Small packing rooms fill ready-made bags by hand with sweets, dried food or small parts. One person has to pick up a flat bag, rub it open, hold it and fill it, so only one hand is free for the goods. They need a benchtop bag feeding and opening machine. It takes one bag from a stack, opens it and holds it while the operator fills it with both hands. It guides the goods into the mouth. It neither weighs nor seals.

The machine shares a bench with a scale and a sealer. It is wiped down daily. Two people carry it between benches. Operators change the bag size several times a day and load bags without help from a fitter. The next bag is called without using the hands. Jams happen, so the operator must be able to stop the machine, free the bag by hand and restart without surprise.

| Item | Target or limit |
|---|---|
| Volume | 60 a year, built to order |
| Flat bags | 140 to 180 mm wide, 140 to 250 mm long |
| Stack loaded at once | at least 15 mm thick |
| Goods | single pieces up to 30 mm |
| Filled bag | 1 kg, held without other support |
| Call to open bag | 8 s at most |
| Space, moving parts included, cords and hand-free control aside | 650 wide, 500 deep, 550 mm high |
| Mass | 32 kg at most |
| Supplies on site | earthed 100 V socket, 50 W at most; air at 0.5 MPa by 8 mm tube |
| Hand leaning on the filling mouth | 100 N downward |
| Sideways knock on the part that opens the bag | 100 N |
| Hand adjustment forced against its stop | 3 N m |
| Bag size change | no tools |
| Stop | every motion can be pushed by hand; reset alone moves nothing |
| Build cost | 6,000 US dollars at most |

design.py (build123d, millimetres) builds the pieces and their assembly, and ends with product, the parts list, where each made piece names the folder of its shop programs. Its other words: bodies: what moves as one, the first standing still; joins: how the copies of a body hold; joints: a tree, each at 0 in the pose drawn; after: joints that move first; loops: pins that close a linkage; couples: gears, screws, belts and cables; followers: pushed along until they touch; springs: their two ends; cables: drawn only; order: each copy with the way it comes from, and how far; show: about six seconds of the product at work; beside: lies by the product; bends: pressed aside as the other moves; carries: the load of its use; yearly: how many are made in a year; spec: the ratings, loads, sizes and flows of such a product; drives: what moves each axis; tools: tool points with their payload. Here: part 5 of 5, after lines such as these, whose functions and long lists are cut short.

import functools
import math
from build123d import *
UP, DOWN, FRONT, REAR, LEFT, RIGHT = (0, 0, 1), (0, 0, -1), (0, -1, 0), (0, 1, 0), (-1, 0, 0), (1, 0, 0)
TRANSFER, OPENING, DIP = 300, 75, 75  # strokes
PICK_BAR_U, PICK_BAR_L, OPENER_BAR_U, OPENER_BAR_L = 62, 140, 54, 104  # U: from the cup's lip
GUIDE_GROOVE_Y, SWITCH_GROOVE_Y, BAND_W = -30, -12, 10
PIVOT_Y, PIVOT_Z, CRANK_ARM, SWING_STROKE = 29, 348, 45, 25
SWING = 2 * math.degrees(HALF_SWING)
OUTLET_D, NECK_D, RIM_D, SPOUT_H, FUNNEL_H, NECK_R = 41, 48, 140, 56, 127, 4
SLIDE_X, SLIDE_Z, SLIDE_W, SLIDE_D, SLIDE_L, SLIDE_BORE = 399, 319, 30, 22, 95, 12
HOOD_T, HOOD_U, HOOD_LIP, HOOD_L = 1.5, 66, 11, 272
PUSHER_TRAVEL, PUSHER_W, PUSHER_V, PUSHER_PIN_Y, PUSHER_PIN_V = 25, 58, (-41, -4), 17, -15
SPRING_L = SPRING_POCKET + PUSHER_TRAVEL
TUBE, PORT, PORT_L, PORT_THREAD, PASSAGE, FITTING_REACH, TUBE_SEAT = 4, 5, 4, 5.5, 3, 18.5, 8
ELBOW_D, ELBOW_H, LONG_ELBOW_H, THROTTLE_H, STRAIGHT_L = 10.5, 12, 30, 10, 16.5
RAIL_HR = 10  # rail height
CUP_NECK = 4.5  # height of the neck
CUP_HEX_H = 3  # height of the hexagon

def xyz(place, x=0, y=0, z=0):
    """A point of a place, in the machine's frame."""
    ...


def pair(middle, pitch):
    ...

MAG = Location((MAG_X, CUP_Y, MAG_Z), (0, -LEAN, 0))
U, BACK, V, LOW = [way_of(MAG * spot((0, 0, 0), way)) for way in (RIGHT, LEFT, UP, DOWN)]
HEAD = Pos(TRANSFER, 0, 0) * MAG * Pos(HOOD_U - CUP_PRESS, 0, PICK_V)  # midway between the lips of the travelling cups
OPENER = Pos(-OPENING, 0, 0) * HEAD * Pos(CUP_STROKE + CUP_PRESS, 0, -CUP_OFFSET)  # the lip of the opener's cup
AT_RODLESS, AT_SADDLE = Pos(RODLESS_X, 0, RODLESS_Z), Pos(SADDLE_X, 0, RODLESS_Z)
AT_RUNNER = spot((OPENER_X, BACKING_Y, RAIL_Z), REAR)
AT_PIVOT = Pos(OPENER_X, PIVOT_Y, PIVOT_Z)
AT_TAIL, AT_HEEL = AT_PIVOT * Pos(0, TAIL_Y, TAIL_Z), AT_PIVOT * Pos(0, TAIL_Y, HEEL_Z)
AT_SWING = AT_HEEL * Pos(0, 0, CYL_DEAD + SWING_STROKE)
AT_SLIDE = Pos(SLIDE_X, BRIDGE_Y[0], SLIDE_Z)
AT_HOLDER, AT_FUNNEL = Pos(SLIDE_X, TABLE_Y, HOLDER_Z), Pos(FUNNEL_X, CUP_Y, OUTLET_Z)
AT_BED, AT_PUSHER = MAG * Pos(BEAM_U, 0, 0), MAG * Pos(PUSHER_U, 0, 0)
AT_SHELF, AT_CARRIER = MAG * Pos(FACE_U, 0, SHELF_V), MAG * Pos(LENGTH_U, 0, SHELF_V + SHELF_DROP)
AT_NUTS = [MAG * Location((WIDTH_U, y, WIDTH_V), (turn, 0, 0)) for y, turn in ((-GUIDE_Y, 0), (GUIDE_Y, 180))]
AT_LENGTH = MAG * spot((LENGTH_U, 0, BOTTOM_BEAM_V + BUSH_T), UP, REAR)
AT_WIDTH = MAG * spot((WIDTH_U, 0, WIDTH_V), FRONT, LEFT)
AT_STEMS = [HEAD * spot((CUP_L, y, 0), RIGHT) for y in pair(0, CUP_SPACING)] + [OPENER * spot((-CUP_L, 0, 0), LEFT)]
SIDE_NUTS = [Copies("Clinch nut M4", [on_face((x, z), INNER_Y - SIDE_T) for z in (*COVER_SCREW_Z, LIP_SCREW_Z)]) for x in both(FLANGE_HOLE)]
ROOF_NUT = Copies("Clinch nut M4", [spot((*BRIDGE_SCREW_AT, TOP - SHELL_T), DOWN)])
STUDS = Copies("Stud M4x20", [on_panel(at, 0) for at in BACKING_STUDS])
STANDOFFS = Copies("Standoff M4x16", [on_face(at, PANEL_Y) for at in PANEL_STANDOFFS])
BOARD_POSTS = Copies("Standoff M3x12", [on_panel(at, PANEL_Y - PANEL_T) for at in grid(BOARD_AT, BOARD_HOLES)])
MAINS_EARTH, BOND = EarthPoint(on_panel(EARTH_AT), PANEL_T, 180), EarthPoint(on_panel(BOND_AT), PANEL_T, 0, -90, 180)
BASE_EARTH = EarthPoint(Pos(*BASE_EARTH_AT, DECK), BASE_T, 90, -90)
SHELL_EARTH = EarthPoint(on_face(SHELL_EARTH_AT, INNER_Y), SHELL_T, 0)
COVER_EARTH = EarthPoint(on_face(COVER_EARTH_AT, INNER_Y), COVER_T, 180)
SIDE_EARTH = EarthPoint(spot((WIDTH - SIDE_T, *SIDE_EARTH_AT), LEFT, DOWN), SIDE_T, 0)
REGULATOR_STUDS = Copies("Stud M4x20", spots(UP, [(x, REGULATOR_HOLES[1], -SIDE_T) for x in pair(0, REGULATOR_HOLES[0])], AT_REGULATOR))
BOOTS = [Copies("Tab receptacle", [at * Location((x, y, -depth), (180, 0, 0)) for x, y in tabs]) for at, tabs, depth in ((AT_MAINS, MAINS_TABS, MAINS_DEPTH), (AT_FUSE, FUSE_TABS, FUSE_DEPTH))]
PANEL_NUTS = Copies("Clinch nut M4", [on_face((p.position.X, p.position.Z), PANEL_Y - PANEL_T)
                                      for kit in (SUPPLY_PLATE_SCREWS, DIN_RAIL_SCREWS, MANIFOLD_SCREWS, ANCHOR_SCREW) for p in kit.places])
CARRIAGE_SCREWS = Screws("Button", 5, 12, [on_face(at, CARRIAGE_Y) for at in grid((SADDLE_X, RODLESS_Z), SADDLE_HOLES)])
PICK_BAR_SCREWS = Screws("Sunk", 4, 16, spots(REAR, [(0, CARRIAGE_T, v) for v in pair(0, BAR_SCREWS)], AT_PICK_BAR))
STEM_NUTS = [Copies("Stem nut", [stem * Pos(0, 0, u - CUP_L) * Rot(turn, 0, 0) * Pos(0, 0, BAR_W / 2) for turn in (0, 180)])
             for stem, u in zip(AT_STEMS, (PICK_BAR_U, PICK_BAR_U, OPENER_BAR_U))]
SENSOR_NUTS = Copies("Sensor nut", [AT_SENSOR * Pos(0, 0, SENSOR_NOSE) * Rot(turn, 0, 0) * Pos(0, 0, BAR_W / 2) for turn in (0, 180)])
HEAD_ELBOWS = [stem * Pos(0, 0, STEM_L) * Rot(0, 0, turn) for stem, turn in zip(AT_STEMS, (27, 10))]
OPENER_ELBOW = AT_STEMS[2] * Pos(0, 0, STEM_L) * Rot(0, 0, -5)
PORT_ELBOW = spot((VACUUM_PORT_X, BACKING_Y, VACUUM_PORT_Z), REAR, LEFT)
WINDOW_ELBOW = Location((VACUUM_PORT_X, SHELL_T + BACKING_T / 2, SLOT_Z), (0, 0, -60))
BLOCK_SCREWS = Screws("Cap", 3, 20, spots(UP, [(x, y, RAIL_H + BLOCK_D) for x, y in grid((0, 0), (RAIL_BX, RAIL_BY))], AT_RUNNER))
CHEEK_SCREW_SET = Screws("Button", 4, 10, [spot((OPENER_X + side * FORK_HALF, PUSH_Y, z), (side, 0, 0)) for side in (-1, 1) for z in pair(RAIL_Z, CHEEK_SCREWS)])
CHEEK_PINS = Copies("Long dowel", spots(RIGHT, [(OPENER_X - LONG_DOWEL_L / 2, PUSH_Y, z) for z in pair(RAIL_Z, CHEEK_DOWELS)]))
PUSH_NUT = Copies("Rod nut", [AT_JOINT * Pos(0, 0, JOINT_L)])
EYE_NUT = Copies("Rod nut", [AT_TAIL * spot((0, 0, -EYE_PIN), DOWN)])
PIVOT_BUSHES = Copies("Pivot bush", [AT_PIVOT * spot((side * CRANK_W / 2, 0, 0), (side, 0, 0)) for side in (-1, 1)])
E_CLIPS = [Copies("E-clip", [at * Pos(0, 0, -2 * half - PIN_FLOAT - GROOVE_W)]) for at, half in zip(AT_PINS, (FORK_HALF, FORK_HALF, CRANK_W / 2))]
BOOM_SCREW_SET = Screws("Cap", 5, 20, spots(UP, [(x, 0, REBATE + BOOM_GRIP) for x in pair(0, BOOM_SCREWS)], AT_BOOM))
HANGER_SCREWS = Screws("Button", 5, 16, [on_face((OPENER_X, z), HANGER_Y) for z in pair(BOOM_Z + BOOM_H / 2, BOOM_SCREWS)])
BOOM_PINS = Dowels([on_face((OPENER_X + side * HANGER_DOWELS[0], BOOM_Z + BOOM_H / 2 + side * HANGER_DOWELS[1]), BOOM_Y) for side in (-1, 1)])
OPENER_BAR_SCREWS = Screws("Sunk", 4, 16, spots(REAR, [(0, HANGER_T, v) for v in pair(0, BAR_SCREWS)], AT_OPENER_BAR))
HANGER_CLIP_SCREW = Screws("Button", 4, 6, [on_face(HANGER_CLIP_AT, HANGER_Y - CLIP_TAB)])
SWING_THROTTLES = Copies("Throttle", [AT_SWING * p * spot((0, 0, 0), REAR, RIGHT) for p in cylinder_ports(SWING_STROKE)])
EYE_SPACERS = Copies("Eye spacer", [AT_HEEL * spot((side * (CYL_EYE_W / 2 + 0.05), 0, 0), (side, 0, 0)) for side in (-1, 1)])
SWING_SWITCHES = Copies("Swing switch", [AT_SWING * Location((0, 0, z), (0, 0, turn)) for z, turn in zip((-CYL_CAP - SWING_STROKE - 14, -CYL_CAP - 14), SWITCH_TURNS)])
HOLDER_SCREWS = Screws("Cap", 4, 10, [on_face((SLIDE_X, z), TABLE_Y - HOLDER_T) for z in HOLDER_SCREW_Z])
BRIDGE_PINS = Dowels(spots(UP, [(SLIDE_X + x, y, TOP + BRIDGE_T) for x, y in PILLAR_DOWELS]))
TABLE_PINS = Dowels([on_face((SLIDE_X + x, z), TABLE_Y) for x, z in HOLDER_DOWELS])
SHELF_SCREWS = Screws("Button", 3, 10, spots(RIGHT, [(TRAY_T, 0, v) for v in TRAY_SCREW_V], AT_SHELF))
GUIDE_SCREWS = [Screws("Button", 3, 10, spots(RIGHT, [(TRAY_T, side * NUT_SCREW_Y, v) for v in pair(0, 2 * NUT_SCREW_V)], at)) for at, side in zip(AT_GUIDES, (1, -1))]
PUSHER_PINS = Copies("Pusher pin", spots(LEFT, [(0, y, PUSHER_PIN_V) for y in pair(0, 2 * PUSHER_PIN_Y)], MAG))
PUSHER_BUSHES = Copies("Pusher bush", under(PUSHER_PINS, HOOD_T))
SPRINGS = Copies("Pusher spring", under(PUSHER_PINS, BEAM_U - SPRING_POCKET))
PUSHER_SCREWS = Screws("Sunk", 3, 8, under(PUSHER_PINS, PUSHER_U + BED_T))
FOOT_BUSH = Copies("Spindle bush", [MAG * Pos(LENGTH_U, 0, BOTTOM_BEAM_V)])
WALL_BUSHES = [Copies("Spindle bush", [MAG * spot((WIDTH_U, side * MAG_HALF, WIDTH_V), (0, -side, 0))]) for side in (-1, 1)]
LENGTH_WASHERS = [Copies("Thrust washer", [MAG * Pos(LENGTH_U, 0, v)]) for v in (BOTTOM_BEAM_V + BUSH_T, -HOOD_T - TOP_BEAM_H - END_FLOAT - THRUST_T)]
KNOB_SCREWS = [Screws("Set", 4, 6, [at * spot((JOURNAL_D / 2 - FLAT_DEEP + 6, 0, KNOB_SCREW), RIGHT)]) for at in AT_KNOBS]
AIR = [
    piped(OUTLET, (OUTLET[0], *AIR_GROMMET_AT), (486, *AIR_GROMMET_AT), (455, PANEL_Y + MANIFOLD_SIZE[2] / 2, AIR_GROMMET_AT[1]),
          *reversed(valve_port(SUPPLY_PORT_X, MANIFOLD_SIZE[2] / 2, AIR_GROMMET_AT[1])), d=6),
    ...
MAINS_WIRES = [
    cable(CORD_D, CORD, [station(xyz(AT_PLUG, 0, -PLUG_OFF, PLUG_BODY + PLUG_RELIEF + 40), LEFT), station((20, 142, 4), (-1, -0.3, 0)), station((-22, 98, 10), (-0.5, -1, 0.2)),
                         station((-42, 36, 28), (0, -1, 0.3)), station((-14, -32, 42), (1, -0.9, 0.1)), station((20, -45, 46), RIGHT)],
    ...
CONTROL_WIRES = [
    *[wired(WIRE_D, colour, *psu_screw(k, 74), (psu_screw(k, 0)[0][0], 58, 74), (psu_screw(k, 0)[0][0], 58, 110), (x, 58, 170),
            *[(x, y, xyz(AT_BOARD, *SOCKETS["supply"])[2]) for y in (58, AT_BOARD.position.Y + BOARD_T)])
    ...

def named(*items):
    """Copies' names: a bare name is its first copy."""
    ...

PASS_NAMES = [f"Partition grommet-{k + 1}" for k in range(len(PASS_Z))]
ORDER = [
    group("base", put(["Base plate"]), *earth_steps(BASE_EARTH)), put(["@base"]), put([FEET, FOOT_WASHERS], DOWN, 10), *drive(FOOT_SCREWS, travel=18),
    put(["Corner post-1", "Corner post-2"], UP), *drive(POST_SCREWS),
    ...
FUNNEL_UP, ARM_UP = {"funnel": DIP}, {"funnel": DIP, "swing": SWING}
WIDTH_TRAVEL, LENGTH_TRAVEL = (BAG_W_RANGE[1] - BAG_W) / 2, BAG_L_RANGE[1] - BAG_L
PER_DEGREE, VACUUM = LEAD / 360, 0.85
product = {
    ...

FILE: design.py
    "bodies": {
        "frame": [],
        "head": named("Transfer saddle", "Carriage plate", CARRIAGE_SCREWS, "Pick bar", PICK_BAR_SCREWS, *STEM_NUTS[:2], "Bag sensor", SENSOR_NUTS, "Branch",
                      "Elbow stud-2", "Elbow-2", *[f"{part}-{k}" for part in ("Cup stem", "Cup", "Cup fitting", "Long elbow stud", "Long elbow") for k in (1, 2)]),
        "opener carriage": named("Rail carriage", "Opener block", BLOCK_SCREWS, "Cheek-1", "Cheek-2", CHEEK_SCREW_SET, CHEEK_PINS, "Opening rod", PUSH_NUT, "Floating joint", "Floating joint stud",
                                 "Pivot pin-1", "Pivot pin-2", *E_CLIPS[:2], EYE_SPACERS),
        "opener arm": named("Crank", PIVOT_BUSHES, "Tail pin", E_CLIPS[2], "Boom", BOOM_SCREW_SET, BOOM_PINS, "Hanger", HANGER_SCREWS, "Opener bar", OPENER_BAR_SCREWS,
                            "Cup stem-3", STEM_NUTS[2], "Cup-3", "Cup fitting-3", "Elbow stud-1", "Elbow-1", "Blue hose clip", HANGER_CLIP_SCREW),
        "swing barrel": named("Swing cylinder", SWING_SWITCHES, SWING_THROTTLES, "Barrel tie"),
        "swing rod": named("Swing rod", EYE_NUT, "Rod eye"),
        "funnel": named("Funnel table", TABLE_PINS, "Funnel holder", HOLDER_SCREWS, "Funnel"),
        "width screw": named("Width spindle", "Knob-2", KNOB_SCREWS[1]),
        "front guide": named("Guide nut", "Front guide", GUIDE_SCREWS[0]),
        "rear guide": named("Left-hand nut", "Rear guide", GUIDE_SCREWS[1]),
        "length screw": named("Length spindle", LENGTH_WASHERS[1], "Knob-1", KNOB_SCREWS[0]),
        "shelf": named("Shelf carrier", "Shelf", SHELF_SCREWS),
        "pusher": named("Pusher", PUSHER_PINS, PUSHER_SCREWS),
    },
    # Every screw and nut on a moving body, and the knobs' set screws, take medium thread locker.
    "joins": [
        ["Funnel-1", "Funnel holder-1", "weld"],  # TIG, on both faces of the holder
        ["Rod eye-1", "Swing rod-1", "glue"],  # screwed on, with lock nut and thread locker
        ["Mains switch-1", "Left side-1", "snap"], ["Grommet-1", "Shell-1", "snap"], ["Air grommet-1", "Right side-1", "snap"], *[[name, "Partition-1", "snap"] for name in PASS_NAMES],
        ["Wiring duct-2", "Right side-1", "glue"], ["Wiring duct-3", "Base plate-1", "glue"],  # by their adhesive backs
        *[[name, seat, "clamp"] for kit, seat in zip(BOOTS, ("Mains switch-1", "Fuse holder-1")) for name in kit.names],
        ["Barrel tie-1", "Swing cylinder-1", "tie"],
        ["Controller-1", "Mounting rail-1", "snap"], ["Safety relay-1", "Mounting rail-1", "snap"],
        # the gauge comes closed, and each elbow comes captive on its stud, where it swivels on a sealing ring
        ["Gauge dial-1", "Gauge-1", "press"], *[[f"{part}-{k}", f"{part} stud-{k}", "press"] for part, count in (("Elbow", 4), ("Long elbow", 2)) for k in range(1, count + 1)],
        *[[name, seat, "press"] for seat, kits in {
            "Base plate-1": (BASE_EARTH.stud,), "Shell-1": (STUDS, ROOF_NUT, SHELL_EARTH.stud), "Rear cover-1": (COVER_EARTH.stud,), "Left side-1": SIDE_NUTS[:1],
            "Right side-1": (SIDE_NUTS[1], SIDE_EARTH.stud, REGULATOR_STUDS), "Mounting panel-1": (STANDOFFS, BOARD_POSTS, PANEL_NUTS, MAINS_EARTH.stud, BOND.stud),
            "Opener block-1": (CHEEK_PINS,), "Boom-1": (BOOM_PINS,), "Bridge-1": (BRIDGE_PINS,), "Funnel table-1": (TABLE_PINS,), "Top beam-1": (PUSHER_BUSHES,),
            "Crank-1": (PIVOT_BUSHES,), "Bottom beam-1": (FOOT_BUSH,), "Magazine wall-1": WALL_BUSHES[:1], "Magazine wall-2": WALL_BUSHES[1:]}.items() for name in named(*kits)],
    ],
    "joints": [
        {"name": "transfer", "type": "slide", "on": "frame", "moves": "head", "at": xyz(AT_SADDLE, 0, GUIDE_GROOVE_Y, 0), "axis": RIGHT, "range": [-TRANSFER, 0], "after": ARM_UP},
        {"name": "open", "type": "slide", "on": "frame", "moves": "opener carriage", "at": xyz(AT_RUNNER, 0, 0, RAIL_HR), "axis": RIGHT, "range": [0, OPENING], "after": FUNNEL_UP},
        {"name": "swing", "type": "hinge", "on": "opener carriage", "moves": "opener arm", "at": xyz(AT_PIVOT), "axis": LEFT, "range": [0, SWING], "after": FUNNEL_UP},
        {"name": "heel", "type": "hinge", "on": "opener carriage", "moves": "swing barrel", "at": xyz(AT_HEEL), "axis": LEFT},
        {"name": "swing stroke", "type": "slide", "on": "swing barrel", "moves": "swing rod", "at": xyz(AT_SWING), "axis": DOWN, "range": [0, SWING_STROKE]},
        {"name": "funnel", "type": "slide", "on": "frame", "moves": "funnel", "at": xyz(AT_SLIDE, 0, -SLIDE_D, 0), "axis": UP, "range": [0, DIP]},
        {"name": "width", "type": "hinge", "on": "frame", "moves": "width screw", "at": xyz(AT_WIDTH), "axis": FRONT, "range": pair(0, 2 * WIDTH_TRAVEL / PER_DEGREE)},
        {"name": "front guide", "type": "slide", "on": "frame", "moves": "front guide", "at": xyz(AT_NUTS[0]), "axis": FRONT, "range": pair(0, 2 * WIDTH_TRAVEL)},
        {"name": "rear guide", "type": "slide", "on": "frame", "moves": "rear guide", "at": xyz(AT_NUTS[1]), "axis": FRONT, "range": pair(0, 2 * WIDTH_TRAVEL)},
        {"name": "length", "type": "hinge", "on": "frame", "moves": "length screw", "at": xyz(AT_LENGTH), "axis": V, "range": pair(0, 2 * LENGTH_TRAVEL / PER_DEGREE)},
        {"name": "shelf", "type": "slide", "on": "frame", "moves": "shelf", "at": xyz(AT_CARRIER), "axis": V, "range": pair(0, 2 * LENGTH_TRAVEL)},
        {"name": "pusher", "type": "slide", "on": "frame", "moves": "pusher", "at": xyz(AT_PUSHER, 0, 0, PUSHER_PIN_V), "axis": U, "range": [-PUSHER_TRAVEL, 0]},
    ],
    "loops": [{"between": ["swing rod", "opener arm"], "at": xyz(AT_TAIL), "axis": LEFT}],
    "couples": [
        {"follows": "front guide", "drive": "width", "ratio": -PER_DEGREE, "between": ["Guide nut-1", "Width spindle-1"]},
        {"follows": "rear guide", "drive": "width", "ratio": PER_DEGREE, "between": ["Left-hand nut-1", "Width spindle-1"], "left": True},
        {"follows": "shelf", "drive": "length", "ratio": -PER_DEGREE, "between": ["Shelf carrier-1", "Length spindle-1"]},
    ],
    "bends": [[f"Cup-{k}", other] for k in (1, 2) for other in ("Pusher-1", "Cup-3")],  # with film between them
    "followers": [{"joint": "pusher", "between": ["Pusher-1", "Cup-1"], "toward": 1}],  # the cups press the stack back against the springs
    "springs": [{"copy": name, "from": ["frame", xyz(place)], "to": ["pusher", xyz(place, 0, 0, SPRING_L)]} for name, place in zip(SPRINGS.names, SPRINGS.places)],
    "drives": [  # piston forces at 0.5 MPa, before the seals' friction
        {"joint": "transfer", "by": ["Transfer cylinder-1", "Transfer saddle-1"], "rated": 157, "peak": 157, "speed": 400},
        {"joint": "open", "by": ["Opening cylinder-1", "Opening rod-1"], "rated": 42, "peak": 56, "speed": 200},
        {"joint": "swing", "by": ["Swing cylinder-1", "Swing rod-1"], "rated": 3.7, "peak": 4.3, "speed": 130},
        {"joint": "funnel", "by": ["Funnel cylinder-1", "Funnel table-1"], "rated": 42, "peak": 56, "speed": 150},
    ],
    "tools": [{"on": "Pick bar-1", "at": xyz(HEAD), "payload_kg": 1}, {"on": "Opener bar-1", "at": xyz(OPENER), "payload_kg": 1}],
    # Mains 100 V, 2 A: plug, cord, gland, terminal strip, T2A fuse in the live core, two-pole switch, supply; all of it lies under the partition.
    # Earth: to its own stud and to the supply; from that stud through the bare panel to a second stud, and by wires to studs in shell, base, right side and rear cover.
    # Rail 24 V, 2.2 A: supply to the interface board, fused at 1.5 A; it feeds controller (0.2 A), safety relay with the lit button (0.1 A) and sensors (0.3 A).
    # Rail 24 V switched, 0.3 A: from the safety relay's contact through the board to all eleven valve coils, of which seven at most are on at once;
    # the stop button's two contacts drop that relay, and only the reset button, wired straight to it, pulls it in again.
    # Drivers: controller outputs 1 to 11, by the flat cable and the valve loom: two each for open, swing, transfer and funnel, one each for the ejectors and the dump valve.
    # Inputs 1 to 12, each on its own lead and keyed socket: eight magnetic switches, two vacuum switches, bag sensor, pedal. Input 13: the relay's signal contact.
    # Air 0.5 MPa: shut-off valve and filter regulator outside, soft-start dump valve, manifold; two throttled tubes to each cylinder, one to each ejector and on to its cups, one to the gauge.
    # Stop or loss of power: the manifold is vented, and the four axis valves spring to their centres, which shut the supply and open both sides of each cylinder to the silencer.
    # No air stays locked in: every axis can be pushed away by hand. Arm and funnel sink through their throttles, with their own weight only (2 N at the cup, 5 N).
    # Reset only brings the air back to the manifold, and moves nothing. The pedal then homes one axis at a time, each when the switch of the one before has come:
    # funnel up, opener back, arm up, head right. The cylinders start empty, so the throttles' inflow needles meter these strokes.
    "cables": AIR + MAINS_WIRES + CONTROL_WIRES,
    "order": ORDER,
    "beside": ["Pedal-1", "Pedal cap-1", "Plug-1", "Plug pins-1"],
    "show": [{"move": move, "seconds": seconds} for move, seconds in (
        ({"funnel": DIP}, 0.6), ({"swing": SWING}, 0.5), ({"transfer": -TRANSFER}, 1.2), ({"transfer": 0}, 1.2),
        ({"swing": 0}, 0.5), ({"open": OPENING}, 0.7), ({"open": 0}, 0.7), ({"funnel": 0}, 0.6))],
    "carries": [{"on": ["Pick bar-1", "Opener bar-1"], "newtons": 10}],  # the filled bag hangs on the three cups, and through them on the bars
    "spec": {"size": [550, 450, 450], "grams": 26000, "volts": 100, "watts": 50,
             # a hand on the funnel's rim, the stalled transfer cylinder, a knock on the opener, and a hand that turns a knob against its stop
             "loads": [{"on": "Funnel-1", "newtons": 100, "way": DOWN, "at": xyz(AT_FUNNEL, 0, -RIM_D / 2, FUNNEL_H)},
                       {"on": "Pick bar-1", "newtons": 157, "way": RIGHT, "at": xyz(HEAD, PICK_BAR_U)},
                       {"on": "Opener bar-1", "newtons": 100, "way": LEFT, "at": xyz(OPENER, -OPENER_BAR_U)},
                       {"on": "Hood-1", "newtons": 157, "way": LEFT, "at": xyz(MAG, HOOD_U)},
                       {"joint": "width", "newton_metres": 3}, {"joint": "length", "newton_metres": 3}],
             # the flows are vacuum, 0.85 bar below the room's pressure
             "flows": [{"of": "air", "bar": VACUUM, "bore": 2, "in": start, "out": end} for start, end in (
                 *[(xyz(stem, 0, 0, -CUP_HEX_H - CUP_NECK + 1), xyz(elbow, FITTING_REACH - TUBE_SEAT - 1, 0, high))
                   for stem, elbow, high in zip(AT_STEMS, (*HEAD_ELBOWS, OPENER_ELBOW), (LONG_ELBOW_H, LONG_ELBOW_H, ELBOW_H))],
                 (xyz(WINDOW_ELBOW, FITTING_REACH - TUBE_SEAT - 1, 0, LONG_ELBOW_H), xyz(PORT_ELBOW, FITTING_REACH - TUBE_SEAT - 1, 0, ELBOW_H)))]},
}
